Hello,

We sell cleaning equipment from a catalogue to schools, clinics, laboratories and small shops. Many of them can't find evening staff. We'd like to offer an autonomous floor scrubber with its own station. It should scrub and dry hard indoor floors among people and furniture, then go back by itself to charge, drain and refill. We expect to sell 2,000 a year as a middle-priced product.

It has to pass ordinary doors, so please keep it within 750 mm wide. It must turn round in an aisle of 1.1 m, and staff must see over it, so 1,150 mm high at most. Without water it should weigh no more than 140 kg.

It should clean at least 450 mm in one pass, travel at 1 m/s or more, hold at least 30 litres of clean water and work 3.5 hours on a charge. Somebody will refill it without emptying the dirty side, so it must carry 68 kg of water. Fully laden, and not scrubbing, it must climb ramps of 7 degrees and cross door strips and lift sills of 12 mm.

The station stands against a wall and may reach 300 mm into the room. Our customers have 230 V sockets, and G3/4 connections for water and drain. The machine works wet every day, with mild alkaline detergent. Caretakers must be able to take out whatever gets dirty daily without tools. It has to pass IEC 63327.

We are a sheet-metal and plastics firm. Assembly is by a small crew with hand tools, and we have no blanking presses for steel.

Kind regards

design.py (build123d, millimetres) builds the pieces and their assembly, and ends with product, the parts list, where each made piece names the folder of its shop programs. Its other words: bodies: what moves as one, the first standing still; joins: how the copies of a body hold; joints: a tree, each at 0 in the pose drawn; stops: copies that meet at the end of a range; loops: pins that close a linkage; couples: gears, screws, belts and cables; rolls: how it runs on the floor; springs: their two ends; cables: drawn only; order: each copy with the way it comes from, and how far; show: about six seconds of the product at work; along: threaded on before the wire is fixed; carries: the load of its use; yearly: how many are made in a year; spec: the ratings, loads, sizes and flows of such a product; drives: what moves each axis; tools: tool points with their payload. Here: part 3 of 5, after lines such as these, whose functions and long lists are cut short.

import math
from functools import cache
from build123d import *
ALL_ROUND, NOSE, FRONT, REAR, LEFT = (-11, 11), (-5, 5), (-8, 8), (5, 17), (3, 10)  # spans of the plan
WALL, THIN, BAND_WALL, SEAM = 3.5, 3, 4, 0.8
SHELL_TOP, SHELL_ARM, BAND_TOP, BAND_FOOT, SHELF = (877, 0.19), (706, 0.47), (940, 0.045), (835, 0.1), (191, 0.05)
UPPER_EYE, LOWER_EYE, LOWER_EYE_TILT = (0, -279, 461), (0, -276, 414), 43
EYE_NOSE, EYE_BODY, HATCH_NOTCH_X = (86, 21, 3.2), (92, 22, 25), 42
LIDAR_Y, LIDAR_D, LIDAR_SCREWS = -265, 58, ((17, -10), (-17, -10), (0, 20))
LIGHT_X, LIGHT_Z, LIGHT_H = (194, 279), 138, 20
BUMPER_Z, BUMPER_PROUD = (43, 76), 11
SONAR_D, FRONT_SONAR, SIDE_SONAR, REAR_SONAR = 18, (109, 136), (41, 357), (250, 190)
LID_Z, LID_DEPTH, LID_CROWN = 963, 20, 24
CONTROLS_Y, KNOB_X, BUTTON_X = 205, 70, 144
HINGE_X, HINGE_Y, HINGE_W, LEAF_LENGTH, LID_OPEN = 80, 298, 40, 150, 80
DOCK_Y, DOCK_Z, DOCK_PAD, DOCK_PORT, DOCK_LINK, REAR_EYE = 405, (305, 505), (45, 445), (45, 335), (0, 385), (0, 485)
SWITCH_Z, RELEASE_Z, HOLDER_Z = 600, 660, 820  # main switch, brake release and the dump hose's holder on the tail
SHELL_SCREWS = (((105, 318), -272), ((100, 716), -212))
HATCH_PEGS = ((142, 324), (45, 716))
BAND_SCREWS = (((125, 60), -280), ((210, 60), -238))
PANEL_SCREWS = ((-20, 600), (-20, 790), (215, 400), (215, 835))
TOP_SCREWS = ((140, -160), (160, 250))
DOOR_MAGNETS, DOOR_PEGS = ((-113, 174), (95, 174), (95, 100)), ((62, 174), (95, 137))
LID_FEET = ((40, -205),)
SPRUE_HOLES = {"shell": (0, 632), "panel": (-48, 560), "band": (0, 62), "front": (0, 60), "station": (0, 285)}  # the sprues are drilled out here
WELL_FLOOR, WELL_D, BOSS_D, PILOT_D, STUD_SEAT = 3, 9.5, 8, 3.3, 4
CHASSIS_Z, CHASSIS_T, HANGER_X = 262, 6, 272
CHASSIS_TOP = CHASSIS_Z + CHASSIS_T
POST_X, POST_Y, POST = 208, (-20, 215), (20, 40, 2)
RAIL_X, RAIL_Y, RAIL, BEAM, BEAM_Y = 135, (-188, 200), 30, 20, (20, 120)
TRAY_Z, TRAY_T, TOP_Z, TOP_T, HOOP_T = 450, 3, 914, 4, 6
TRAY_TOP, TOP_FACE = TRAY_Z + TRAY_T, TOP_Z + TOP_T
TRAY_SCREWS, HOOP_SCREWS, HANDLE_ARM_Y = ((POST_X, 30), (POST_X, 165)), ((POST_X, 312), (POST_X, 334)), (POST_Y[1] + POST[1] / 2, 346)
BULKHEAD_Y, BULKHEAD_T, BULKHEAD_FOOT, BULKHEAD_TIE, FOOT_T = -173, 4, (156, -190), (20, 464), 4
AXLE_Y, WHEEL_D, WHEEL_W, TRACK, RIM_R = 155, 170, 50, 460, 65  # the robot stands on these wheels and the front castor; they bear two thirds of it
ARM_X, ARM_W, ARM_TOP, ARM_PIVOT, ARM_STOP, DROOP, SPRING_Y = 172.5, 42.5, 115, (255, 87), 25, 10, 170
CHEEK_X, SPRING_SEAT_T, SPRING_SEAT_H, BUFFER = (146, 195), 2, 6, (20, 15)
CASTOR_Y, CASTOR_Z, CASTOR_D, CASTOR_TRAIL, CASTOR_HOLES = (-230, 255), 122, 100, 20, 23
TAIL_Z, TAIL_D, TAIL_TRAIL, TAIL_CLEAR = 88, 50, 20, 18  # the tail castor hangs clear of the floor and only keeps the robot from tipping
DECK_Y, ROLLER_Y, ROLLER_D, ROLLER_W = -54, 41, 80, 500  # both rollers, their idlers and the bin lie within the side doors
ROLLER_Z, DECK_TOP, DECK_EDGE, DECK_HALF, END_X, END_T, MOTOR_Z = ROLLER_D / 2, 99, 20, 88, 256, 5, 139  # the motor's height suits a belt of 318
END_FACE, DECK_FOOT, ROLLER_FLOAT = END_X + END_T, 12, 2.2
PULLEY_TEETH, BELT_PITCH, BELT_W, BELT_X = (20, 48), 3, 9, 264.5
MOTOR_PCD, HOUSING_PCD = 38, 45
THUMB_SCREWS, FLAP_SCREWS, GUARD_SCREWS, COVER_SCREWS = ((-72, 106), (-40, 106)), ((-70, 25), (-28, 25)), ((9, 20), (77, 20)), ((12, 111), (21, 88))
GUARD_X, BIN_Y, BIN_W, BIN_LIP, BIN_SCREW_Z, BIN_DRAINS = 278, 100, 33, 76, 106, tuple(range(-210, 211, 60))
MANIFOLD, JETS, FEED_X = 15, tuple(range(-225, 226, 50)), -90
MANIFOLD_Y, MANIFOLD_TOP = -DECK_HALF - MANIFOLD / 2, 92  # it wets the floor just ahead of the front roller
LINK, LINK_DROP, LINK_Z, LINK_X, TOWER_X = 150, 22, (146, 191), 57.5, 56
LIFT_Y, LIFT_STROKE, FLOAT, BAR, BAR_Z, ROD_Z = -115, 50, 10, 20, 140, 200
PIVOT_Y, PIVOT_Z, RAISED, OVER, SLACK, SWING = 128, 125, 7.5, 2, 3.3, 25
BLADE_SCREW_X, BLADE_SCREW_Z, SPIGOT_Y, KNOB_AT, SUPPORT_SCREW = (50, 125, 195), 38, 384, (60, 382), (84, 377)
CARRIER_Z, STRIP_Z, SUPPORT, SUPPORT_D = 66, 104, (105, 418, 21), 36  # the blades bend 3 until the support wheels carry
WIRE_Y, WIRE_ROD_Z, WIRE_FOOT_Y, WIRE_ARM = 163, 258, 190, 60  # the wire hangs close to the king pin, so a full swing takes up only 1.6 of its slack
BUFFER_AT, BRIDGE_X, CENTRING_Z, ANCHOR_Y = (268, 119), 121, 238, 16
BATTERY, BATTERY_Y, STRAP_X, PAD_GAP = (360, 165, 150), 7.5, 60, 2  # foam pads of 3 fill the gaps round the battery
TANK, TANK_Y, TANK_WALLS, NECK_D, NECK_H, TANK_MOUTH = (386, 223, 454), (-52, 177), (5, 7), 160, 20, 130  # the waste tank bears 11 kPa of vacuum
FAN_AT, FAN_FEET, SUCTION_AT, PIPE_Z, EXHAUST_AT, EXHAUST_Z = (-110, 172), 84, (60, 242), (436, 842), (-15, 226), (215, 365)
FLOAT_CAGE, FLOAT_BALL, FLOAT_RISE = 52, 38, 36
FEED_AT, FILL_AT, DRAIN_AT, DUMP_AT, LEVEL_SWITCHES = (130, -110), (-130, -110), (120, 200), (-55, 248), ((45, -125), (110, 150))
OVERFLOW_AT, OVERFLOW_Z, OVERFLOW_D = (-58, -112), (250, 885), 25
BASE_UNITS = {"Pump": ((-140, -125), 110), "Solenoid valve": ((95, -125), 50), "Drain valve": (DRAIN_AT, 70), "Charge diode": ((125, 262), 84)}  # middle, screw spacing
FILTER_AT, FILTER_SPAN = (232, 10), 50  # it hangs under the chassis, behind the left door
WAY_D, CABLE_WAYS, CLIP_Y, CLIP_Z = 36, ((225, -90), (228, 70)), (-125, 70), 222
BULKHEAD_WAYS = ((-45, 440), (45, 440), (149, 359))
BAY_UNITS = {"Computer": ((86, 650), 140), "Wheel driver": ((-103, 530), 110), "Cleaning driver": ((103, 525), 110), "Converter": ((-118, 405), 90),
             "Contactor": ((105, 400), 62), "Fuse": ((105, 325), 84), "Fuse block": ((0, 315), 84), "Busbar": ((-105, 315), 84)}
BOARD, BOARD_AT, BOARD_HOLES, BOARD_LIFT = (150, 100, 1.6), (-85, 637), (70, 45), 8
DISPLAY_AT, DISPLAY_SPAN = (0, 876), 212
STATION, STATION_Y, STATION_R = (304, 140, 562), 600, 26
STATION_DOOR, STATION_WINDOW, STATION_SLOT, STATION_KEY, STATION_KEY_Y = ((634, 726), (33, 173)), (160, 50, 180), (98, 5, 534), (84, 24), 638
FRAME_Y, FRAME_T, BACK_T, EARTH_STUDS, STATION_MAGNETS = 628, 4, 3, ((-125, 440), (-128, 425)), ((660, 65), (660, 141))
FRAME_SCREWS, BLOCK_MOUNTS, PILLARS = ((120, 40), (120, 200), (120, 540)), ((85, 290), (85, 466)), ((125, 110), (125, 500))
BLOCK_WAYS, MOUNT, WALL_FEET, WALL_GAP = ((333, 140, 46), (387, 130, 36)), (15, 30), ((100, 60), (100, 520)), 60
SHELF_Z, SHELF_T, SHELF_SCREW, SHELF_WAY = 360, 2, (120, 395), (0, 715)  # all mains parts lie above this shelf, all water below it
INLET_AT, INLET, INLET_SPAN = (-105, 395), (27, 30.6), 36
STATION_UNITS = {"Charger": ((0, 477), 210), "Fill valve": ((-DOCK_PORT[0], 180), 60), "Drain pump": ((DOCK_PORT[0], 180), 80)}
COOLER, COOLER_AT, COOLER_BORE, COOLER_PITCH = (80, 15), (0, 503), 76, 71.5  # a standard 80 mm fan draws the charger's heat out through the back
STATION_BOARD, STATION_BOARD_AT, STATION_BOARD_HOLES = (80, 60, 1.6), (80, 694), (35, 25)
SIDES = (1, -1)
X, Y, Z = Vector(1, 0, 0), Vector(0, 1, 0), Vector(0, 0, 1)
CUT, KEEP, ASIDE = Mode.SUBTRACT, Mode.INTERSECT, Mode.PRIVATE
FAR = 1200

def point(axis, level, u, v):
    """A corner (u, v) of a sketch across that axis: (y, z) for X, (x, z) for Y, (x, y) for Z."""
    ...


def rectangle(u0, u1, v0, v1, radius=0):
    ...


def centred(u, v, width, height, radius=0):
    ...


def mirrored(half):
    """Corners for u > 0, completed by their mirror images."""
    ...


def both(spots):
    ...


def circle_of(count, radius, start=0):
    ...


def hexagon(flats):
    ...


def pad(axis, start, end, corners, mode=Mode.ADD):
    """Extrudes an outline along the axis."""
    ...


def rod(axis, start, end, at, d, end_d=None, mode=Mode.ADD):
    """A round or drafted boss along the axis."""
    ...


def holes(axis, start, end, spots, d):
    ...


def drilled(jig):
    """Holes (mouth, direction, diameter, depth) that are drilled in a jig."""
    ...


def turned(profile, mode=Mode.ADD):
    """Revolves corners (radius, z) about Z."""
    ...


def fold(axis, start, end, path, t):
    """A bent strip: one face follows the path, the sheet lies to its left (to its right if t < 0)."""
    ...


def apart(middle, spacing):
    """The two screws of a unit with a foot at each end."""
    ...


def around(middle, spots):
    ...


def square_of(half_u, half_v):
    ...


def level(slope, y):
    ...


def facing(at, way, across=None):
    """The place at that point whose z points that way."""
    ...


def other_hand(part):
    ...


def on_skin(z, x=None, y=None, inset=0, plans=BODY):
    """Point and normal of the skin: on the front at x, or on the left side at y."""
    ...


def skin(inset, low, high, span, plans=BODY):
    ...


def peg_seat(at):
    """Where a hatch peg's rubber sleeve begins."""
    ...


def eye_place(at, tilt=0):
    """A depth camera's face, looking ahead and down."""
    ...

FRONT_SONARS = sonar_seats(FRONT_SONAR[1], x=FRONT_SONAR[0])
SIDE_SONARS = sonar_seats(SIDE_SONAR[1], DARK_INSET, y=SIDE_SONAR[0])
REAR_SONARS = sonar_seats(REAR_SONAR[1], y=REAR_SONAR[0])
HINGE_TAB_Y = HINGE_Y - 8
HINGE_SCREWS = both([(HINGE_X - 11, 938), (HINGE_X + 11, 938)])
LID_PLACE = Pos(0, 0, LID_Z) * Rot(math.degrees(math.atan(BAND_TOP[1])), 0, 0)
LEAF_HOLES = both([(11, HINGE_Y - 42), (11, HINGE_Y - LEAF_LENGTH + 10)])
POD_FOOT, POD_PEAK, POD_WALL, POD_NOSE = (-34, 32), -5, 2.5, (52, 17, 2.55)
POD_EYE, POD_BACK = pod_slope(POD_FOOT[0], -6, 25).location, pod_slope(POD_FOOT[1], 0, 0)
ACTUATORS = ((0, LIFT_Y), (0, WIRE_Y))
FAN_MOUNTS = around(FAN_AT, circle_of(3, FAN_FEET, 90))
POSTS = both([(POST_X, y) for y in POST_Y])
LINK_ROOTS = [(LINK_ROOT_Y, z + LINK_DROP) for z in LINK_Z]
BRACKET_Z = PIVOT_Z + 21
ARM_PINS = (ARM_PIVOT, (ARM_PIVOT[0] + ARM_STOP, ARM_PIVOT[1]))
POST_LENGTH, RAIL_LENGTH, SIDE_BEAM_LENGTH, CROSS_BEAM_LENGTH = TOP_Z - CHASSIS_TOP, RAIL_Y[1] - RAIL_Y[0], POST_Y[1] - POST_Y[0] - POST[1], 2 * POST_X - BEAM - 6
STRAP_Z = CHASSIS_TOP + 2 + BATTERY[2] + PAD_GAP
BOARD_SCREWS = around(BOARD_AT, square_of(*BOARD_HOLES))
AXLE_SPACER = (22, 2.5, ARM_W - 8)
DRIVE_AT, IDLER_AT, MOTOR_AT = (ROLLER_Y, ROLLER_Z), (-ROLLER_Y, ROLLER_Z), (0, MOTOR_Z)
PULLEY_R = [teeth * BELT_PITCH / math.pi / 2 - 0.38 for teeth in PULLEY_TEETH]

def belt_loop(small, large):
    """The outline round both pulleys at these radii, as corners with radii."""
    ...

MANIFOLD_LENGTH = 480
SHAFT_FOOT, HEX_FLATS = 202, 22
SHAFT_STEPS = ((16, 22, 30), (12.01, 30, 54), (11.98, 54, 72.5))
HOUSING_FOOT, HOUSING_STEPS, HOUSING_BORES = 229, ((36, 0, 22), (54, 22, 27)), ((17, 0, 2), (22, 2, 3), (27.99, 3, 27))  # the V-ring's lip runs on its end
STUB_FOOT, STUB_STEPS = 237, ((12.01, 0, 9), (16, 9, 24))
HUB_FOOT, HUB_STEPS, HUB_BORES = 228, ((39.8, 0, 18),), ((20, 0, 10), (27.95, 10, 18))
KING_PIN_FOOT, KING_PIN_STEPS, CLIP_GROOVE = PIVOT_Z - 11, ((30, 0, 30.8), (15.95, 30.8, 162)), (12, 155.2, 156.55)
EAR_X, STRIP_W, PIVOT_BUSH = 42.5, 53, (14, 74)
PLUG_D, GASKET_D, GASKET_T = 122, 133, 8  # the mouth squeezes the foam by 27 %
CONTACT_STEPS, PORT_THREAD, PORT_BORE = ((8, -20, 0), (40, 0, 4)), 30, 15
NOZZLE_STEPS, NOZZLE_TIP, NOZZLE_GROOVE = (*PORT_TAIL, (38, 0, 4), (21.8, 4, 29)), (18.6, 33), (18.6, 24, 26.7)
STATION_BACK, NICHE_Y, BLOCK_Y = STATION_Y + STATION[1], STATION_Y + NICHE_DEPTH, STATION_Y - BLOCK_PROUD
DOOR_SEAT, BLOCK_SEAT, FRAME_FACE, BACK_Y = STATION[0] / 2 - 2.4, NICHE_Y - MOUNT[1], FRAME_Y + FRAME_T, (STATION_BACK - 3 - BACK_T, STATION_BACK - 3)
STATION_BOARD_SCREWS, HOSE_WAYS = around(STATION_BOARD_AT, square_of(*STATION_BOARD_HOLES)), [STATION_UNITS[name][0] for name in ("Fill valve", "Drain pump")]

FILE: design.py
def make_station_shelf():
    half, (x, z) = STATION[0] / 2 - WALL - 2, SHELF_SCREW
    with BuildPart() as shelf:
        pad(Z, SHELF_Z, SHELF_Z + SHELF_T, mirrored([(x - 16, FRAME_FACE, 1), (x - 16, FRAME_FACE + 6), (half, FRAME_FACE + 6, 2), (half, BACK_Y[0] - 0.5, 2)]))
        for side in SIDES:
            fold(X, side * (x - 12), side * (x + 12), [(FRAME_FACE, z + 10), (FRAME_FACE, SHELF_Z), (FRAME_FACE + 20, SHELF_Z)], SHELF_T)
        holes(Y, FRAME_FACE, FRAME_FACE + SHELF_T, both([SHELF_SCREW]), 4.5)
        holes(Z, SHELF_Z, SHELF_Z + SHELF_T, STATION_BOARD_SCREWS, 3)
        holes(Z, SHELF_Z, SHELF_Z + SHELF_T, [SHELF_WAY], 14)
    return shelf.part


COOLER_HOLES = square_of(COOLER_PITCH / 2, COOLER_PITCH / 2)
COOLER_SCREWS = around(COOLER_AT, COOLER_HOLES)


def make_station_back():
    with BuildPart() as back:
        pad(Y, *BACK_Y, centred(0, STATION[2] / 2, STATION[0] - 9, STATION[2] - 9, STATION_R - 4))
        pad(Y, *BACK_Y, centred(0, 0, 80, 24, 4), CUT)  # a leak runs out here
        holes(Y, *BACK_Y, both(PILLARS), 4.5)
        holes(Y, *BACK_Y, HOSE_WAYS, 32)  # fresh water and drain are coupled outside
        pad(Y, *BACK_Y, centred(*INLET_AT, INLET[0] + 0.6, INLET[1] + 0.6, 2), CUT)  # for a fused IEC C14 inlet
        holes(Y, *BACK_Y, apart(INLET_AT, INLET_SPAN), 3)
        holes(Y, *BACK_Y, [EARTH_STUDS[1], *COOLER_SCREWS], 4)
        holes(Y, *BACK_Y, both(WALL_FEET), 6)
        for x, z in both([(100, 470)]):  # keyholes for M8 wall bolts; the feet bear on the wall and leave room for plug, hoses and air
            holes(Y, *BACK_Y, [(x, z - 16)], 16)
            pad(Y, *BACK_Y, centred(x, z - 8, 9, 25, 4.5), CUT)
        for z in range(380, 420, 12):  # air in
            pad(Y, *BACK_Y, centred(0, z, 140, 4, 2), CUT)
        for rise in range(-32, 33, 8):  # air out: the fan's guard
            pad(Y, *BACK_Y, centred(COOLER_AT[0], COOLER_AT[1] + rise, round(math.sqrt(COOLER_BORE ** 2 - 4 * rise ** 2)), 4, 2), CUT)
    return back.part


# ---------------------------------------------------------------- standard parts

def socket(flats, top, depth):
    pad(Z, top - depth, top + 1, hexagon(flats), CUT)


def shank(d, length):
    return [(0, -length), (0.39 * d, -length), (d / 2, -length + min(0.12 * d, 0.6)), (d / 2, 0)]

@cache
def make_screw(name):
    """A button head, cap, set or tapping screw, by its standard's name."""
    standard, size = name.split()
    d, length = (float(v) for v in size.lstrip("M").split("x"))
    with BuildPart() as screw:
        if standard == "ISO7380":
            r, h = {3: 5.7, 4: 7.6, 5: 9.5, 6: 10.5}[d] / 2, 0.55 * d
            turned([*shank(d, length), (r, 0), (r, 0.15 * h), (0.9 * r, 0.4 * h), (0.41 * r, h), (0, h)])
            socket(0.6 * d, h, 0.3 * d)
        elif standard == "ISO4762":
            r = {3: 5.5, 4: 7, 5: 8.5, 6: 10, 8: 13}[d] / 2
            turned([*shank(d, length), (r, 0), (r, 0.9 * d), (0.9 * r, d), (0, d)])
            socket(0.8 * d, d, 0.55 * d)
        elif standard == "ISO4026":
            turned([*shank(d, length), (0, 0)])
            socket(d / 2, 0, d / 2)
        else:
            turned([(0, -length), (0.1 * d, -length), (d / 2, 0.8 * d - length), (d / 2, 0), (0.95 * d, 0), (0.95 * d, 0.48 * d), (0.62 * d, 0.83 * d), (0, 0.83 * d)])
            for size in ((d, 0.2 * d), (0.2 * d, d)):
                pad(Z, 0.4 * d, d, centred(0, 0, *size), CUT)
    return screw.part


@cache
def make_shoulder_screw(d, length, thread, reach):
    with BuildPart() as screw:  # ISO 7379
        turned([*((r, z - length) for r, z in shank(thread, reach)), (d / 2 - 0.02, -length), (d / 2 - 0.02, 0), (0.8 * d, 0), (0.8 * d, 0.7 * d), (0, 0.7 * d)])
        socket(d / 2, 0.7 * d, 0.4 * d)
    return screw.part


@cache
def make_hand_screw(d, length, knob, height):
    with BuildPart() as screw:
        turned([*shank(d, length), (d, 0), (d, 0.45 * height), (knob / 2, 0.55 * height), (knob / 2, height, 1), (0, height)])
        holes(Z, 0.4 * height, height, circle_of(6, 0.6 * knob), 0.35 * knob)
    return screw.part


@cache
def make_nut(d, flats, height):
    with BuildPart() as nut:
        pad(Z, 0, height, hexagon(flats))
        holes(Z, 0, height, [(0, 0)], d)
    return nut.part


def make_lock_nut():
    with BuildPart() as nut:  # ISO 7040 M12
        pad(Z, 0, 10.8, hexagon(18))
        rod(Z, 10.8, 14.4, (0, 0), 16.9, 14.4)
        holes(Z, 0, 14.4, [(0, 0)], 12)
    return nut.part


def make_insert():
    with BuildPart() as insert:  # heat-set, M4
        turned(rectangle(2, 2.5, -8, 0))
    return insert.part


def make_band_stud():
    with BuildPart() as stud:
        turned([(0, 0), (6.5, 0), (6.5, 2.5), (3.9, 2.5), (3.9, 10.2), (4.5, 11.2), (4.5, 12.2), (3, 15), (0, 15)])
        holes(Z, 0, 8, [(0, 0)], 4)
    return stud.part


def make_cable_clip():
    drop = CHASSIS_Z - RAIL - CLIP_Z
    with BuildPart() as clip:
        pad(Z, 0, 2, centred(0, 0, 20, 14, 2))
        pad(X, -5, 5, rectangle(-5.5, 5.5, 1, drop + 5.5, 3))
        holes(X, -5, 5, [(0, drop)], 7)
    return clip.part


@cache
def make_ring(bore, outside, length):
    """A washer, sleeve, spacer, bearing ring or seal."""
    with BuildPart() as sleeve:
        turned(rectangle(bore / 2, outside / 2, 0, length))
    return sleeve.part


@cache
def make_flanged(bore, outside, length, flange, thick):
    """A bush or grommet; its flange lies under z = 0."""
    with BuildPart() as bush:
        turned([(bore / 2, -thick), (flange / 2, -thick), (flange / 2, 0), (outside / 2, 0), (outside / 2, length), (bore / 2, length)])
    return bush.part


@cache
def make_pin(d, length, end_d=None):
    with BuildPart() as pin:
        rod(Z, 0, length, (0, 0), d, end_d)
    return pin.part


@cache
def make_o_ring(bore, cord):
    with BuildPart() as seal:
        Torus((bore + cord) / 2, cord / 2)
    return seal.part


LUG_REACH = 26


def make_cable_lug():
    with BuildPart() as lug:
        pad(Z, 0, 1.5, rectangle(-8, 15, -8, 8, 6))
        rod(X, 12, LUG_REACH, (0, 3.4), 7)
        holes(Z, 0, 1.5, [(0, 0)], 8.4)
    return lug.part


def make_lever_pin():
    with BuildPart() as pin:
        rod(Z, 0, 50, (0, 0), 6.04)
        holes(X, -4, 4, [(0, 46.4)], 3.2)
    return pin.part


def make_clip():
    with BuildPart() as clip:  # DIN 6799, groove 12
        turned(rectangle(6, 11.5, 0, 1.3))
        pad(Z, 0, 1.3, [(0, 0), (13, -7), (13, 7)], CUT)
    return clip.part


@cache
def make_stud_block(d, length, thread, stud, tapped=0, flats=False):
    """A buffer, mount or pillar: a stud under z = 0, and a tapped hole in its far end."""
    with BuildPart() as block:
        pad(Z, 0, length, hexagon(d)) if flats else rod(Z, 0, length, (0, 0), d)
        rod(Z, 0, -stud, (0, 0), thread)
        if tapped:
            holes(Z, length - tapped, length, [(0, 0)], thread)
    return block.part


@cache
def make_tube_insert(width, depth, thread=0):
    with BuildPart() as insert:
        pad(Z, -22 if thread else -10, 0, centred(0, 0, width, depth, 1))
        if thread:
            holes(Z, -22, 0, [(0, 0)], thread)
    return insert.part


def make_eye_bolt():
    with BuildPart() as bolt:
        turned([*shank(8, 13), (10, 0), (10, 5), (0, 5)])
        rod(X, -4, 4, (0, 16), 26)
        holes(X, -4, 4, [(0, 17)], 12)
    return bolt.part


# ---------------------------------------------------------------- bought drives

def make_hub_stator():
    cheek = ARM_X + ARM_W / 2 - TRACK / 2
    with BuildPart() as stator:
        rod(Z, cheek - ARM_W + 0.5, cheek, (0, 0), 16)
        pad(Z, -100, 0, centred(0, 0, 20, 13), KEEP)
        turned([(0, cheek), (13, cheek), (13, -25), (46, -25, 3), (46, -16), (0, -16)])
        rod(Z, cheek - ARM_W - 15.5, cheek - ARM_W + 0.5, (0, 0), 12)
    return stator.part


def make_hub_rotor():
    with BuildPart() as rotor:
        turned([(0, -15.7), (47, -15.7), (47, -23), (RIM_R, -23), (RIM_R, 23), (54, 23), (49, 20), (20, 20), (16, 23), (0, 23)])
        holes(Z, 20, 23, circle_of(8, RIM_R - 5.5), 5)
    return rotor.part


def make_tyre():
    with BuildPart() as tyre:
        turned([(RIM_R, -WHEEL_W / 2), (WHEEL_D / 2, -WHEEL_W / 2, 7), (WHEEL_D / 2, WHEEL_W / 2, 7), (RIM_R, WHEEL_W / 2)])
        for z in (-9, 9):
            turned(centred(WHEEL_D / 2, z, 5, 3), CUT)
    return tyre.part


def make_castor_plate(top):
    with BuildPart() as plate:
        pad(Z, top - FOOT_T, top, centred(0, 0, 62, 62, 7))
        rod(Z, top - 11, top - FOOT_T, (0, 0), 46)
        holes(Z, top - FOOT_T, top, square_of(CASTOR_HOLES, CASTOR_HOLES), 6.6)
    return plate.part


def make_castor_fork(top, trail, axle):
    crown = top - 11.2
    with BuildPart() as fork:
        pad(X, -16, 16, [(-15, crown), (-15, crown - 12), (trail - 6, axle - 9, 6), (trail + 10, axle - 9, 6), (trail + 8, crown - 18), (15, crown)])
        pad(X, -12.5, 12.5, rectangle(-40, 60, 0, crown - 6), CUT)
        rod(Z, crown - 6, crown, (0, 0), 45)
        rod(X, -17.5, 17.5, (trail, axle), 8)
    return fork.part


@cache
def make_wheel(d, width, bore):
    with BuildPart() as wheel:
        turned([(bore / 2, -width / 2), (d / 2, -width / 2, width / 5), (d / 2, width / 2, width / 5), (bore / 2, width / 2)])
    return wheel.part


def make_actuator_case():
    with BuildPart() as case:
        pad(Z, 0, 4, centred(0, 0, 78, 44, 6))
        pad(Z, 4, 150, centred(0, 0, 44, 44, 10))
        holes(Z, 0, 135, [(0, 0)], 20.2)
        holes(Z, 0, 4, apart((0, 0), 64), 5.5)
    return case.part


def make_actuator_rod():
    with BuildPart() as ram:
        rod(Z, 0, 125, (0, 0), 20)
        holes(Z, 0, 16, [(0, 0)], 8)
    return ram.part


def make_roller_motor():
    with BuildPart() as motor:
        turned([(0, -110), (28.5, -110, 4), (28.5, 0), (11, 0), (11, 2), (4.1, 2), (4.1, -20), (0, -20)])
        holes(Z, -8, 0, circle_of(4, MOTOR_PCD / 2, 45), 4)
    return motor.part


def make_motor_shaft():
    with BuildPart() as shaft:
        rod(Z, -19.8, 18.5, (0, 0), 8)
        pad(Z, 7, 19, rectangle(3.5, 5, -4, 4), CUT)
    return shaft.part


def pulley(which, bore, screw, hub):
    radius = PULLEY_R[which]
    with BuildPart() as wheel:  # HTD 3M; z = 0 is the belt's inner edge
        rod(Z, -0.2, BELT_W + 0.2, (0, 0), 2 * radius)
        holes(Z, -0.2, BELT_W + 0.2, circle_of(PULLEY_TEETH[which], radius - 0.3, 3), 1.8)
        if hub:  # the large pulley has no flanges, so that the belt slides on
            rod(Z, -hub, -0.2, (0, 0), 17)
        else:
            for start, end in ((-1, -0.2), (BELT_W + 0.2, BELT_W + 1)):
                rod(Z, start, end, (0, 0), 2 * radius + 5)
        holes(Z, -10, 20, [(0, 0)], bore)
        holes(X, 0, 40, [(0, BELT_W / 2)], screw)
    return wheel.part


def make_motor_pulley():
    return pulley(0, 8, 3, 0)


def make_roller_pulley():
    return pulley(1, 12, 4, BELT_X - END_X)


def make_belt():
    with BuildPart() as belt:
        pad(X, BELT_X, BELT_X + BELT_W, belt_loop(*(r + 1.6 for r in PULLEY_R)))
        pad(X, BELT_X, BELT_X + BELT_W, belt_loop(*PULLEY_R), CUT)
    return belt.part


def make_roller():
    half, rows, core, idler_floor, drive_floor = ROLLER_W / 2, 42, 25, ROLLER_FLOAT - HUB_FOOT, SHAFT_FOOT + SHAFT_STEPS[0][1] - 2.5
    pitch = (ROLLER_W + 4) / rows
    tufts = [corner for k in range(rows) for z in [k * pitch - half] for corner in ((core, z + 2.5), (ROLLER_D / 2, z), (ROLLER_D / 2, z + pitch - 4), (core, z + pitch - 6.5))]
    with BuildPart() as roller:  # the hexagon at +z takes the drive; the core floats between it and the idler
        turned([(0, idler_floor), (20, idler_floor), (20, 2.5 - half), *tufts, (21, half - 2.5), (21, drive_floor), (0, drive_floor)])
        pad(Z, SHAFT_FOOT - ROLLER_FLOAT, drive_floor + 1, hexagon(HEX_FLATS + 0.2), CUT)
    return roller.part


# ---------------------------------------------------------------- bought sensors, controls and units

def depth_camera(nose, body, screws):
    with BuildPart() as camera:  # its face is at z = 0
        pad(Z, -nose[2], 0, centred(0, 0, *nose[:2], nose[1] / 2))
        pad(Z, -body[2], -nose[2], centred(0, 0, *body[:2], 3))
        for x, d in ((-0.17, 0.62), (0, 0.5), (0.17, 0.3)):
            rod(Z, 0, -0.8, (x * nose[0], 0), d * nose[1], 0.7 * d * nose[1], CUT)
        if screws:
            holes(Z, -body[2], 8 - body[2], both([(22, 0)]), 3)
    return camera.part


def make_front_camera():
    return depth_camera(EYE_NOSE, EYE_BODY, True)


def make_pod_camera():
    return depth_camera(POD_NOSE, (56, 20, 9), False)


def make_lidar_base():
    with BuildPart() as base:
        rod(Z, 215, CHASSIS_Z, (0, 0), LIDAR_D)
        holes(Z, CHASSIS_Z - 8, CHASSIS_Z, LIDAR_SCREWS, 3)
    return base.part


def make_lidar_window():
    with BuildPart() as window:
        turned([(0, 182), (LIDAR_D / 2 - 1, 182, 4), (LIDAR_D / 2, 215), (0, 215)])
    return window.part


@cache
def make_sonar():
    with BuildPart() as sonar:
        turned([(0, -20), (SONAR_D / 2, -20), (SONAR_D / 2, 0), (15, 0), (12.5, 4, 1), (9, 4), (8.5, 2.5), (7.5, 2.5), (7.5, 3.4), (0, 3.4)])
    return sonar.part


@cache
def make_panel_control(hole, depth, *head):
    """A knob, button or switch: its head's profile above the panel, a threaded barrel below."""
    with BuildPart() as control:
        turned([(0, -depth), (hole / 2, -depth), (hole / 2, 0), *head])
    return control.part


KNOB_HEAD = ((19, 0), (19, 16, 1.5), (12, 16), (12, 15), (10.5, 15), (10.5, 16), (0, 16))
STOP_HEAD = ((13, 0), (13, 2), (11, 2), (11, 5), (15, 6), (15, 11, 2), (0, 11.5))
BUTTON_HEAD = ((10.5, 0), (10.5, 2), (8, 4.5), (6.5, 4.5), (6.5, 4), (0, 4))
SWITCH_HEAD = ((17, 0), (17, 4), (9, 6), (8, 18, 2), (0, 18))
PLUNGER_HEAD = ((10.5, 0), (10.5, 4), (4, 4), (4, 22, 2), (0, 22))


def make_station_lamp():
    with BuildPart() as key:
        pad(Z, 0, 2, centred(0, 0, *STATION_KEY, 6))
    return key.part


HINGE_AXIS = (LID_PLACE * Pos(0, HINGE_Y, 3)).position


def make_hinge_post():
    with BuildPart() as post:
        pad(Y, HINGE_TAB_Y, HINGE_TAB_Y + 3, mirrored([(HINGE_W / 2, 930), (HINGE_W / 2, 952), (10, 954), (10, HINGE_AXIS.Z)]))
        rod(X, -10, 10, (HINGE_AXIS.Y, HINGE_AXIS.Z), 16)
        holes(Y, HINGE_TAB_Y, HINGE_TAB_Y + 3, both([(11, HINGE_SCREWS[0][1])]), 4.5)
    return post.part


def make_hinge_leaf():
    floor, half = THIN - LID_DEPTH, HINGE_W / 2
    with BuildPart() as stop:  # it meets the post when the lid is open
        pad(X, -half, half, rectangle(HINGE_TAB_Y + 3, HINGE_AXIS.Y + 1, HINGE_AXIS.Z - 14, HINGE_AXIS.Z - 8.6))
    with BuildPart() as leaf:  # in the lid's coordinates
        pad(Z, floor, floor + 4, rectangle(-half, half, HINGE_Y - LEAF_LENGTH, HINGE_Y - 16))
        for side in SIDES:
            pad(X, side * 10.2, side * half, [(HINGE_Y - 28, floor), (HINGE_Y - 16, floor), (HINGE_Y + 11, -5, 4), (HINGE_Y + 11, 11, 6), (HINGE_Y - 7, 11, 6)])
        add(LID_PLACE.inverse() * stop.part.rotate(Axis(HINGE_AXIS, X), LID_OPEN))
        holes(Z, floor, floor + 4, LEAF_HOLES, 4)
    return leaf.part


def feet(spacing, depth):
    """The base of a unit with a screw at each end."""
    pad(Z, 0, FOOT_T, centred(0, 0, spacing + 10, depth, 3))
    holes(Z, 0, FOOT_T, apart((0, 0), spacing), 4.5)


@cache
def sockets_of(spacing, sockets, rows):
    """Each socket of a case: along its edge, and above its feet."""
    return [((k + 0.5) * (spacing - 20) / sockets - spacing / 2 + 10, 12 * (row + 1)) for row in range(rows) for k in range(sockets)]


@cache
def make_case(spacing, depth, height, sockets, rows):
    """A finned electronics case with its sockets along the lower edge."""
    with BuildPart() as case:
        feet(spacing, depth)
        pad(Z, 3, height, centred(0, 0, spacing - 12, depth, 3))
        for k in range(int(spacing // 10) - 2):
            pad(Z, height - 5, height, centred(15 - spacing / 2 + 10 * k, 0, 5, depth), CUT)
        for spot in sockets_of(spacing, sockets, rows):
            pad(Y, -depth / 2 - 5, -depth / 2, centred(*spot, 14, 10))
            pad(Y, -depth / 2 - 5, -depth / 2, centred(*spot, 11, 7), CUT)
    return case.part


@cache
def make_can(spacing, d, height, port):
    """A contactor with a stud above and below."""
    with BuildPart() as can:
        feet(spacing, d)
        turned([(0, 3), (d / 2, 3), (d / 2, 0.45 * height), (0.42 * d, 0.45 * height), (0.42 * d, height, 3), (0, height)])
        rod(Y, -d / 2 - 10, d / 2 + 10, (0, 5 + port), port)
    return can.part


WATER_UNIT_PORT = 60


def make_water_unit(spacing):
    """The station's valve or pump: a hose tail above, and a G3/4 stub that passes the back."""
    d = spacing - 14
    with BuildPart() as unit:
        feet(spacing, d)
        turned([(0, 3), (d / 2, 3), (d / 2, 80, 4), (13.2, 80), (13.2, 120), (0, 120)])
        rod(Y, 0, d / 2 + 24, (0, WATER_UNIT_PORT), 19)
        holes(Y, 0, d / 2 + 24, [(0, WATER_UNIT_PORT)], PORT_BORE)
        holes(Z, WATER_UNIT_PORT - 10, 120, [(0, 0)], 18)
    return unit.part


def make_pump():
    with BuildPart() as pump:
        feet(110, 44)
        rod(X, -48, 15, (0, 24), 44)
        pad(X, 15, 48, centred(0, 27, 48, 48, 8))
        for y in (-12, 12):
            rod(Z, 50, 63, (32, y), 13)
    return pump.part


@cache
def make_valve(spacing, d, height, port):
    """A valve or strainer with a port on each side, above its feet."""
    with BuildPart() as valve:
        feet(spacing, d)
        turned([(0, 3), (d / 2, 3), (d / 2, 0.45 * height), (0.42 * d, 0.45 * height), (0.42 * d, height, 3), (0, height)])
        rod(X, -d / 2 - 2, d / 2 + 2, (0, 24), port)
    return valve.part


def make_drain_valve():
    with BuildPart() as valve:  # in at the top, out to the rear
        feet(BASE_UNITS["Drain valve"][1], 56)
        pad(Z, 3, 58, centred(0, 0, 56, 56, 6))
        rod(Z, 58, 90, (0, 0), 42)
        rod(Z, 90, 112, (0, 0), 19)
        rod(Y, 0, 45, (0, DOCK_PORT[1] - CHASSIS_TOP), 19)
        holes(Z, 58, 112, [(0, 0)], PORT_BORE)
        holes(Y, 0, 45, [(0, DOCK_PORT[1] - CHASSIS_TOP)], PORT_BORE)
    return valve.part


@cache
def studs_of(count, span):
    return [span * (k / (count - 1) - 0.5) for k in range(count)]


@cache
def make_stud_box(count, span):
    """A fuse holder, busbar or power diode with its stud terminals."""
    with BuildPart() as box:
        feet(84, 26)
        pad(Z, 3, 24, centred(0, 0, 70, 26, 6))
        for x in studs_of(count, span):
            rod(Z, 24, 28, (x, 0), 8)
    return box.part


def make_display():
    """Its light shines through the smoked upper band."""
    with BuildPart() as display:
        feet(DISPLAY_SPAN, 60)
        pad(Z, 3, 13, centred(0, 0, DISPLAY_SPAN - 14, 60))
    return display.part


def make_battery():
    length, width, height = BATTERY
    with BuildPart() as battery:
        pad(Z, 0, height, centred(0, 0, length, width))
        chamfer(battery.edges(), 4)
        for y in (15, 45):
            rod(X, length / 2, length / 2 + 9, (y, 115), 14)
    return battery.part


def make_battery_pad():
    with BuildPart() as strip:
        pad(Z, 0, 3, centred(0, 0, 100, 16))
    return strip.part


def make_fan():
    outlet, horn_z = Vector(*EXHAUST_AT) - Vector(*FAN_AT), 108
    with BuildPart() as fan:  # in at the top, out through the horn
        turned([(0, 0), (65, 0), (65, 130, 12), (20, 130), (20, 150), (0, 150)])
        add(Solid.make_cylinder(19, outlet.length, Plane(Z * horn_z, z_dir=outlet)))
        rod(Z, 60, horn_z + 22, tuple(outlet)[:2], 40)
        holes(Z, horn_z - 18, 150, [(0, 0)], 34)
        drilled([(Z * horn_z, outlet, 32, outlet.length), (outlet + Z * 60, Z, 34, horn_z - 42)])
        for x, y in circle_of(3, FAN_FEET, 90):
            add(pad(Z, 0, 3, rectangle(55, FAN_FEET + 10, -10, 10, 5), ASIDE).rotate(Axis.Z, math.degrees(math.atan2(y, x))))
        holes(Z, 0, 3, circle_of(3, FAN_FEET, 90), 6.6)
    return fan.part


def make_station_fan():
    size, depth = COOLER
    with BuildPart() as fan:  # axial; it blows out at z = 0
        pad(Z, 0, depth, centred(0, 0, size, size, 4))
        holes(Z, 0, depth, [(0, 0)], COOLER_BORE)
        holes(Z, 0, depth, COOLER_HOLES, 4.5)
        rod(Z, 0, depth - 1, (0, 0), 32)
        for strut in ((size - 2, 3), (3, size - 2)):
            pad(Z, 0, 2, centred(0, 0, *strut))
        blade = pad(X, 13, COOLER_BORE / 2 - 2, [(-6, 3), (-4, 3), (6, depth - 2), (4, depth - 2)], ASIDE)
        add([blade.rotate(Axis.Z, 360 * k / 7) for k in range(7)])
    return fan.part


def make_hose_clip():
    with BuildPart() as clip:
        rod(Z, 0, 9, (0, 0), 49)
        rod(Y, -10, 10, (27.5, 4.5), 9)
        holes(Z, 0, 9, [(0, 0)], 47.4)
    return clip.part


def make_mains_inlet():
    with BuildPart() as inlet:
        pad(Z, 0, 1.2, centred(0, 0, INLET_SPAN + 8, INLET[1] + 3, 4))
        pad(Z, -20, 0, centred(0, 0, *INLET, 2))
        pad(Z, -15, 2, [(-12.2, -3, 1), (12.2, -3, 1), (12.2, 8.5), (7.7, 13), (-7.7, 13), (-12.2, 8.5)], CUT)
        for x, y in ((-7, 3), (0, 7), (7, 3)):
            pad(Z, -15, -3, centred(x, y, 2, 4))
        pad(Z, 1, 2.2, centred(0, -9.5, 24, 9, 1))  # fuse drawer
        holes(Z, 0, 1.2, apart((0, 0), INLET_SPAN), 3.4)
    return inlet.part


def make_sprung_contact():
    with BuildPart() as contact:
        turned([(0, -20), (4, -20), (4, 0), (20, 0), (20, 4), (12, 4), (12, 19), (17, 19), (17, 22, 1), (0, 22)])
    return contact.part


PIPE_SOCKET, PIPE_HEAD = 12, 44
BALL_SEAT = 4 - math.sqrt((FLOAT_BALL / 2) ** 2 - 15 ** 2)


def make_air_strainer():
    """The fan draws from below, through a mesh cage in which a ball floats up to its seat."""
    cage, floor = (0, -FLOAT_CAGE), BALL_SEAT - FLOAT_RISE - FLOAT_BALL / 2
    with BuildPart() as head:
        pad(Z, 4, PIPE_HEAD, rectangle(-24, 24, -FLOAT_CAGE - 24, 24, 24))
        rod(Z, -PIPE_SOCKET, 4, (0, 0), 48)
        rod(Z, floor - 3, 4, cage, 46)
        pad(Z, 7, PIPE_HEAD - 3, rectangle(-21, 21, -FLOAT_CAGE - 21, 21, 21), CUT)
        for start, end, spot, d in ((-PIPE_SOCKET, 0, (0, 0), 40.1), (0, 7, (0, 0), 36), (4, 7, cage, 30), (floor, 4, cage, FLOAT_BALL + 3), (floor - 3, floor, (0, 8 - FLOAT_CAGE), 8)):
            holes(Z, start, end, [spot], d)
        pad(X, -25, 25, rectangle(-FLOAT_CAGE - 11, 11 - FLOAT_CAGE, floor + 4, -4, 4), CUT)
        pad(Y, -FLOAT_CAGE - 25, 25 - FLOAT_CAGE, rectangle(-11, 11, floor + 4, -4, 4), CUT)
    return head.part


def make_float_ball():
    with BuildPart() as ball:
        Sphere(FLOAT_BALL / 2)
    return ball.part


def make_inlet_elbow():
    with BuildPart() as elbow:
        rod(Z, -PIPE_SOCKET, PIPE_HEAD, (0, 0), 48)
        rod(X, 0, 50, (0, PIPE_HEAD / 2), 42)
        holes(Z, -PIPE_SOCKET, 0, [(0, 0)], 40.1)
        holes(Z, 0, PIPE_HEAD - 3, [(0, 0)], 36)
        holes(X, 0, 50, [(0, PIPE_HEAD / 2)], 35)
    return elbow.part


def make_debris_basket():
    with BuildPart() as basket:  # its windows hold a 2 mm mesh
        turned([(20.96, 0), (23, 0), (23, 12), (28, 17), (28, 70, 3), (0, 70), (0, 68), (26, 68), (26, 18), (20.96, 13)])
        for axis in (X, Y):
            pad(axis, -30, 30, centred(0, 43, 26, 42, 4), CUT)
    return basket.part


HOLDER_REACH, HOLDER_DROP = 24, 36


def make_hose_holder():
    with BuildPart() as holder:  # the dump hose's end is pushed onto its plug, above the water
        pad(Z, 0, HOLDER_REACH + 17, centred(0, 0, 34, 20, 3))
        rod(Y, 10, HOLDER_DROP, (0, HOLDER_REACH), 25.5)
        rod(Z, 0, -14, (0, 0), 8)
    return holder.part


@cache
def make_tank_fitting(barb, bore):
    with BuildPart() as fitting:
        turned([(bore / 2, -26), (barb / 2, -26), (barb / 2, -6), (16, -6), (16, 0), (12.5, 0), (12.5, 7), (bore / 2, 7)])
    return fitting.part


def make_level_switch():
    with BuildPart() as switch:
        turned([(0, -12), (6, -12), (6, -5), (13, -5), (13, 0), (8, 0), (8, 12), (4, 12), (4, 380), (7.5, 380), (7.5, 405), (0, 405)])
    return switch.part


def make_feed_elbow():
    with BuildPart() as elbow:
        turned([(0, -4), (2.5, -4), (2.5, 0), (5, 0), (5, 18), (0, 18)])
        rod(X, 0, 16, (0, 12), 9)
        holes(Z, -4, 13, [(0, 0)], 2.6)
        holes(X, 0, 16, [(0, 12)], 6)
    return elbow.part


@cache
def make_left_light():
    with BuildPart() as strip:
        add(skin(5.4, LIGHT_Z - 5, LIGHT_Z + 5, NOSE))
        add(skin(7.6, 70, 177, NOSE), mode=CUT)
        pad(Z, 100, 170, rectangle(LIGHT_X[0] + 2, 300, -300, -182), KEEP)
    return strip.part


def make_right_light():
    return other_hand(make_left_light())


def make_tape_switch():
    with BuildPart() as tape:
        add(skin(3.6 - BUMPER_PROUD, 53, 67, NOSE))
        add(skin(7.6 - BUMPER_PROUD, 0, 170, NOSE), mode=CUT)
        pad(Y, -400, -175, centred(0, 60, 540, 100), KEEP)
    return tape.part


# ---------------------------------------------------------------- where the copies go

HERE = Location()
DECK = Pos(0, DECK_Y, 0)
ENDS = (DECK, DECK * Rot(0, 0, 180))
RAISE = Pos(0, PIVOT_Y, PIVOT_Z) * Rot(RAISED, 0, 0) * Pos(0, -PIVOT_Y, -PIVOT_Z)
FAN_Z, NECK_TOP, SPRING_SPOTS = CHASSIS_TOP + 15, TRAY_TOP + TANK[2] + NECK_H, both([(ARM_X, SPRING_Y)])
SUPPORT_W, PILLAR_LENGTH = 12, BACK_Y[0] - FRAME_FACE
LINK_PINS = [(side, y, z) for side in SIDES for pins in zip([(DECK_Y, z) for z in LINK_Z], LINK_ROOTS) for y, z in pins]


def on(axis, level, spots, way=1, across=None):
    """Places on a face across the axis, z pointing along it (way 1) or against it."""
    return [facing(point(axis, level, *spot), axis * way, across) for spot in spots]


def flanks(x, spots, way=1):
    """The same places on the left side and on the right, z pointing outward (way 1) or inward."""
    return [place for side in SIDES for place in on(X, side * x, spots, side * way, Y)]


def on_ends(x, spots):
    return [end * place for end in ENDS for place in on(X, x, spots, 1, Y)]


def on_lid(z, spots, way=1):
    return [LID_PLACE * place for place in on(Z, z, spots, way)]


def in_bay(y, spots):
    return on(Y, y, spots, -1, X)


def seated(seats):
    return [facing(spot + out * 0.1, out) for spot, out in seats]


def behind(places, depth):
    """The nuts of these panel parts."""
    return [place * Pos(0, 0, -depth) * Rot(180, 0, 0) for place in places]


def both_pods(place, thickness=0):
    """A place on the left pod and its mirror image; a flat piece is turned over for the right side."""
    flip = lambda v: Vector(-v.X, v.Y, v.Z)
    left = Plane(place)
    return [place, facing(flip(left.origin + left.z_dir * thickness), flip(left.z_dir) * (-1 if thickness else 1), flip(left.x_dir))]


def unit_screws(units):
    return [spot for unit in units.values() for spot in apart(*unit)]


PLACES = {
    "Rail": on(Y, RAIL_Y[0], both([(RAIL_X, CHASSIS_Z - RAIL / 2)]), 1, X),
    "Post": [Pos(x, y, CHASSIS_TOP) * Rot(0, 0, 180 * (x < 0)) for x, y in POSTS],
    "Post insert": on(Z, TOP_Z, POSTS, 1, X),
    "Side beam": on(Y, POST_Y[0] + POST[1] / 2, both([(POST_X, TRAY_Z - BEAM / 2)]), 1, Z),
    "Handle arm": on(Y, HANDLE_ARM_Y[0], both([(POST_X, TOP_Z - BEAM / 2)]), 1, Z),
    "Cross beam": on(X, -CROSS_BEAM_LENGTH / 2, [(y, TRAY_Z - BEAM / 2) for y in BEAM_Y], 1, Y),
    "Inner cheek": [Pos(side * (CHEEK_X[0] + 2) - 2, 0, 0) for side in SIDES],
    "Outer cheek": [Pos(side * (CHEEK_X[1] + 2) - 2, 0, 0) for side in SIDES],
    "Battery tray": [Pos(0, BATTERY_Y, CHASSIS_TOP)],
    "Battery": [Pos(0, BATTERY_Y, CHASSIS_TOP + 2)],
    "Battery pad": [*(facing((0, BATTERY_Y + side * (BATTERY[1] / 2 + PAD_GAP), CHASSIS_TOP + 16), -Y * side, X) for side in SIDES),
                    *flanks(BATTERY[0] / 2 + PAD_GAP, [(BATTERY_Y, CHASSIS_TOP + 16)], -1), *on(Z, STRAP_Z, [(STRAP_X, BATTERY_Y)], -1, Y)],
    **dict.fromkeys(("Castor plate", "Castor fork"), [Pos(0, CASTOR_Y[0], 0)]),
    **dict.fromkeys(("Tail castor plate", "Tail castor fork"), [Pos(0, CASTOR_Y[1], 0)]),
    "Castor wheel": on(X, 0, [(CASTOR_Y[0] + CASTOR_TRAIL, CASTOR_D / 2)]),
    "Tail castor wheel": on(X, 0, [(CASTOR_Y[1] + TAIL_TRAIL, TAIL_CLEAR + TAIL_D / 2)]),

    "Drive arm": [Pos(side * ARM_X, 0, 0) for side in SIDES],
    "Arm bush": [place for side in SIDES for way in SIDES for place in on(X, side * ARM_X - way * ARM_W / 2, [ARM_PIVOT], way)],
    "Arm pin": flanks(CHEEK_X[0] + 54, ARM_PINS),
    "Axle spacer": flanks(ARM_X - AXLE_SPACER[2] / 2, [(AXLE_Y, WHEEL_D / 2)]),
    "Axle nut": flanks(ARM_X - ARM_W / 2, [(AXLE_Y, WHEEL_D / 2)], -1),
    **dict.fromkeys(("Hub stator", "Hub rotor", "Tyre"), flanks(TRACK / 2, [(AXLE_Y, WHEEL_D / 2)])),
    "Arm pin nut": flanks(CHEEK_X[0], ARM_PINS, -1),
    "Spring seat": on(Z, ARM_TOP, SPRING_SPOTS) + on(Z, CHASSIS_Z, SPRING_SPOTS, -1),
    "Spring post": on(Z, CHASSIS_Z - SPRING_SEAT_H, SPRING_SPOTS, -1),
    "Arm buffer": on(Z, ARM_TOP + SPRING_SEAT_H, SPRING_SPOTS),
    "Wheel spring": on(Z, ARM_TOP + SPRING_SEAT_T, SPRING_SPOTS),

    "Actuator case": on(Z, CHASSIS_TOP, ACTUATORS, 1, X),
    "Actuator rod": [Pos(*at, z) for at, z in zip(ACTUATORS, (ROD_Z, WIRE_ROD_Z))],
    "Float spindle": on(Z, BAR_Z - BAR / 2 - FLOAT, [(0, LIFT_Y)], -1),
    "Float bar": on(X, 0, [(LIFT_Y, BAR_Z)], 1, Z),
    "Float stop": on(Z, BAR_Z + BAR / 2 + FLOAT, [(0, LIFT_Y)]),
    "Deck spring": on(Z, BAR_Z + BAR / 2, [(0, LIFT_Y)]),
    "Spring washer": on(Z, ROD_Z - 2, [(0, LIFT_Y)]),
    "Deck link": [Pos(side * (LINK_X + 3) - 3, DECK_Y, z) * Rot(math.degrees(math.asin(LINK_DROP / LINK)), 0, 0) for side in SIDES for z in LINK_Z],
    "Link bush": [facing((side * LINK_X, y, z), X * side) for side, y, z in LINK_PINS],
    "Link pin": [facing((side * (TOWER_X + 8), y, z), X * side) for side, y, z in LINK_PINS],
    "Link pin nut": [facing((side * (TOWER_X - 4), y, z), -X * side) for side, y, z in LINK_PINS],
    **dict.fromkeys(("Deck housing", "Deck tower", "Deck guard", "Debris bin"), [DECK]),
    **dict.fromkeys(("End plate", "Idler plate", "Splash flap", "Flap strip", "Belt", "Belt cover"), ENDS),
    "Manifold": on(X, -MANIFOLD_LENGTH / 2, [(DECK_Y + MANIFOLD_Y, MANIFOLD_TOP - MANIFOLD / 2)], 1, Z),
    "Manifold plug": flanks(MANIFOLD_LENGTH / 2, [(DECK_Y + MANIFOLD_Y, MANIFOLD_TOP - MANIFOLD / 2)]),
    "Feed nut": on(Z, MANIFOLD_TOP, [(FEED_X, DECK_Y + MANIFOLD_Y)]),
    "Feed elbow": on(Z, MANIFOLD_TOP + 4, [(FEED_X, DECK_Y + MANIFOLD_Y)], 1, -X),

    "Guard spacer": on_ends(END_FACE, GUARD_SCREWS)[:2],
    **dict.fromkeys(("Roller motor", "Motor shaft"), on_ends(END_X, [MOTOR_AT])),
    "Motor pulley": on_ends(BELT_X, [MOTOR_AT]),
    "Roller pulley": on_ends(BELT_X, [DRIVE_AT]),
    "Bearing housing": on_ends(HOUSING_FOOT, [DRIVE_AT]),
    "Drive shaft": on_ends(SHAFT_FOOT, [DRIVE_AT]),
    "Shaft seal": on_ends(HOUSING_FOOT - 5, [DRIVE_AT]),
    **dict.fromkeys(("Drive bearing inner", "Drive bearing outer"), [place * Pos(0, 0, z) for place in on_ends(HOUSING_FOOT, [DRIVE_AT]) for z in (3, 19)]),
    "Bearing spacer": on_ends(HOUSING_FOOT + 11, [DRIVE_AT]),
    "Roller": on_ends(0, [DRIVE_AT]),
    "Idler stub": on_ends(STUB_FOOT, [IDLER_AT]),
    **dict.fromkeys(("Idler bearing inner", "Idler bearing outer"), on_ends(STUB_FOOT + 1, [IDLER_AT])),
    "Idler hub": on_ends(HUB_FOOT, [IDLER_AT]),
    "Idler thumb screw": on_ends(END_FACE + 3, THUMB_SCREWS),
    "Bin thumb screw": on_ends(END_FACE + 3, [(-BIN_Y, BIN_SCREW_Z)])[1:],

    "King pin": [Pos(0, PIVOT_Y, KING_PIN_FOOT)],
    "King pin bush": [Pos(0, PIVOT_Y, BRACKET_Z), facing((0, PIVOT_Y, CHASSIS_TOP), -Z)],
    "King pin clip": [Pos(0, PIVOT_Y, KING_PIN_FOOT + CLIP_GROOVE[1])],
    "Pivot bush": on(X, -PIVOT_BUSH[1] / 2, [(PIVOT_Y, PIVOT_Z)]),
    "Lever pin": on(Y, PIVOT_Y + 6, [(0, CENTRING_Z)], -1, X),
    "Spring anchor": [HERE],
    "Centring spring": on(Y, ANCHOR_Y, [(0, CENTRING_Z)], 1, X),
    "Swing buffer": flanks(BRIDGE_X - CHASSIS_T, [BUFFER_AT], -1),
    "Eye bolt": on(Z, WIRE_ROD_Z, [(0, WIRE_Y)], -1, X),
    **dict.fromkeys(("Squeegee arm", "Support bracket", "Squeegee channel", "Front blade", "Rear blade", "Front strap", "Rear strap"), [RAISE]),
    "Squeegee pin": [RAISE * place for place in on(X, EAR_X, [(PIVOT_Y, PIVOT_Z)])],
    "Squeegee pin nut": [RAISE * place for place in on(X, -EAR_X, [(PIVOT_Y, PIVOT_Z)], -1)],
    "Support pin nut": [RAISE * place for place in flanks(SUPPORT[0] - 5, [SUPPORT[1:]], -1)],
    "Squeegee knob": [RAISE * place for place in on(Z, CARRIER_Z + 5, both([KNOB_AT]))],
    "Support wheel": [RAISE * place for place in flanks(SUPPORT[0] + SUPPORT_W / 2, [SUPPORT[1:]])],
    "Support pin": [RAISE * place for place in flanks(SUPPORT[0] + SUPPORT_W, [SUPPORT[1:]])],

    **{name: [Pos(*at, CHASSIS_TOP)] for name, (at, _) in BASE_UNITS.items()},
    "Fan mount": on(Z, CHASSIS_TOP, FAN_MOUNTS),
    "Filter": on(Z, CHASSIS_Z, [FILTER_AT], -1, Y),
    "Fan": [Pos(*FAN_AT, FAN_Z)],
    "Silencer": [Pos(*EXHAUST_AT, EXHAUST_Z[0])],
    "Fan cuff": [Pos(*FAN_AT, FAN_Z + 132)],
    "Clean tank": [Pos(0, TANK_Y[0], TRAY_TOP)],
    "Waste tank": [Pos(0, TANK_Y[1], TRAY_TOP)],
    "Cap gasket": [Pos(0, y, NECK_TOP - GASKET_T) for y in TANK_Y],
    "Neck gasket": [Pos(0, y, NECK_TOP - NECK_H) for y in TANK_Y],
    "Tank cap": [Pos(0, y, NECK_TOP) for y in TANK_Y],
    "Pipe grommet": on(Z, TRAY_TOP, (FAN_AT, SUCTION_AT)),
    "Standpipe": on(Z, PIPE_Z[0], (FAN_AT, SUCTION_AT)),
    "Air strainer": [Pos(*FAN_AT, PIPE_Z[1])],
    "Float ball": [Pos(FAN_AT[0], FAN_AT[1] - FLOAT_CAGE, PIPE_Z[1] + BALL_SEAT - FLOAT_RISE)],
    "Inlet elbow": on(Z, PIPE_Z[1], [SUCTION_AT], 1, -Y),
    "Debris basket": on(Y, SUCTION_AT[1] - 38, [(SUCTION_AT[0], PIPE_Z[1] + PIPE_HEAD / 2)], -1, X),
    "Overflow grommet": on(Z, TRAY_TOP, [OVERFLOW_AT]),
    "Overflow pipe": on(Z, OVERFLOW_Z[0], [OVERFLOW_AT]),
    **{name + " fitting": on(Z, TRAY_TOP, [at]) for name, at in (("Tank", FEED_AT), ("Fill", FILL_AT), ("Drain", DRAIN_AT), ("Dump", DUMP_AT))},
    "Hose clip": [Pos(*FAN_AT, FAN_Z + 132 + z) for z in (4, 23.5)] + on(Z, EXHAUST_Z[1] - 15, [EXHAUST_AT], 1, -Y),
    "Sensor grommet": on(Z, TRAY_TOP, LEVEL_SWITCHES),
    "Level switch": on(Z, TRAY_TOP - 2, LEVEL_SWITCHES),
    "Chassis grommet": on(Z, CHASSIS_TOP, both(CABLE_WAYS), -1),
    "Bulkhead grommet": on(Y, BULKHEAD_Y, BULKHEAD_WAYS),
    "Cable clip": on(Z, CHASSIS_Z - RAIL, both([(RAIL_X, y) for y in CLIP_Y]), -1, X),
    "Panel rivet nut": flanks(POST_X + POST[0] / 2, PANEL_SCREWS, -1),
    "Rivet nut": on(Z, TRAY_Z, both(TRAY_SCREWS), -1) + on(Z, TOP_Z, both(HOOP_SCREWS), -1),

    **{name: in_bay(BULKHEAD_Y, [at]) for name, (at, _) in BAY_UNITS.items()},
    "Board pillar": in_bay(BULKHEAD_Y, BOARD_SCREWS) + on(Z, SHELF_Z + SHELF_T, STATION_BOARD_SCREWS),
    "Controller board": in_bay(BULKHEAD_Y - BOARD_LIFT, [BOARD_AT]),
    "Display": in_bay(SHELL_SCREWS[1][1], [DISPLAY_AT]),
    "Front camera": [eye_place(UPPER_EYE), eye_place(LOWER_EYE, LOWER_EYE_TILT)],
    **dict.fromkeys(("Lidar base", "Lidar window"), [Pos(0, LIDAR_Y, 0)]),
    "White sonar": seated(FRONT_SONARS + REAR_SONARS),
    "Black sonar": seated(SIDE_SONARS),
    "Pod camera": both_pods(POD_EYE),
    "Pod cover": both_pods(POD_BACK.location, 1.5),
    "Hatch sleeve": [facing((x, peg_seat((x, z)), z), Y) for x, z in both(HATCH_PEGS)],
    "Band grommet": [place for at, face in BAND_SCREWS for place in on(Y, face, both([at]))],
    "Band stud": [place for at, face in BAND_SCREWS for place in on(Y, face - STUD_SEAT, both([at]))],
    "Top washer": on(Z, TOP_FACE + WELL_FLOOR, both(TOP_SCREWS)),
    "Door magnet": flanks(HANGER_X, DOOR_MAGNETS),
    "Band plug": on(Z, level(BAND_TOP, SPRUE_HOLES["band"][1]), [SPRUE_HOLES["band"]], -1),
    **{name: [facing(*on_skin(z, y=FAR), X)] for name, z in (("Main switch", SWITCH_Z), ("Brake button", RELEASE_Z), ("Hose holder", HOLDER_Z))},
    "Rear camera": on(Y, DOCK_Y - WALL + POD_NOSE[2], [REAR_EYE], 1, X),
    "Infrared link": on(Y, DOCK_Y, [DOCK_LINK]) + on(Y, BLOCK_Y, [DOCK_LINK], -1),
    "Charging contact": on(Y, DOCK_Y, both([DOCK_PAD]), 1, -Z),
    "Water port": on(Y, DOCK_Y, both([DOCK_PORT])),
    "Check valve": on(Y, DOCK_Y - 36, both([DOCK_PORT])[1:]),
    "Sprung contact": on(Y, BLOCK_Y, both([DOCK_PAD]), -1, -Z),
    "Dock switch": on(Y, BLOCK_Y, [(0, DOCK_PAD[1])], -1),
    "Water nozzle": on(Y, BLOCK_Y, both([DOCK_PORT]), -1),
    "Port seal": on(Y, BLOCK_Y - sum(NOZZLE_GROOVE[1:]) / 2, both([DOCK_PORT]), -1),
    "Block insert": on(Y, BLOCK_SEAT, both(BLOCK_MOUNTS)),
    "Block mount": on(Y, BLOCK_SEAT, both(BLOCK_MOUNTS)),

    **dict.fromkeys(("Lid top", "Lid base"), [LID_PLACE]),
    "Hinge post": [Pos(side * HINGE_X, 0, 0) for side in SIDES],
    "Hinge leaf": [LID_PLACE * Pos(side * HINGE_X, 0, 0) for side in SIDES],
    "Lid foot": on_lid(-LID_DEPTH, both(LID_FEET)),
    "Mode knob": on_lid(LID_CROWN, [(-KNOB_X, CONTROLS_Y)]),
    "Stop button": on_lid(LID_CROWN, [(KNOB_X, CONTROLS_Y)]),
    "Push button": on_lid(LID_CROWN, both([(BUTTON_X, CONTROLS_Y)])),

    **{name: on(Y, FRAME_FACE, [at], 1, -X) for name, (at, _) in STATION_UNITS.items()},
    "Mains inlet": on(Y, BACK_Y[1], [INLET_AT], 1, -X),
    "Station fan": on(Y, BACK_Y[0], [COOLER_AT], -1, X),
    "Hose grommet": on(Y, BACK_Y[1], HOSE_WAYS, -1),
    "Earth stud": on(Y, FRAME_FACE, EARTH_STUDS[:1]) + on(Y, BACK_Y[0], EARTH_STUDS[1:], -1),
    "Station magnet": on(X, DOOR_SEAT - 3, STATION_MAGNETS),
    "Station pillar": on(Y, FRAME_FACE, both(PILLARS)),
    "Station lamp": [facing((0, STATION_KEY_Y, STATION[2] - 1.5 * (STATION_BACK + 1 - STATION_KEY_Y) / (STATION[1] + 1)), (0, -1.5, STATION[1] + 1), X)],
    "Wall foot": on(Y, BACK_Y[1], both(WALL_FEET)),
    "Shelf grommet": on(Z, SHELF_Z + SHELF_T, [SHELF_WAY], -1),
    "Station board": [Pos(*STATION_BOARD_AT, SHELF_Z + SHELF_T + BOARD_LIFT)],
}
CONTACTS = PLACES["Charging contact"] + PLACES["Sprung contact"]
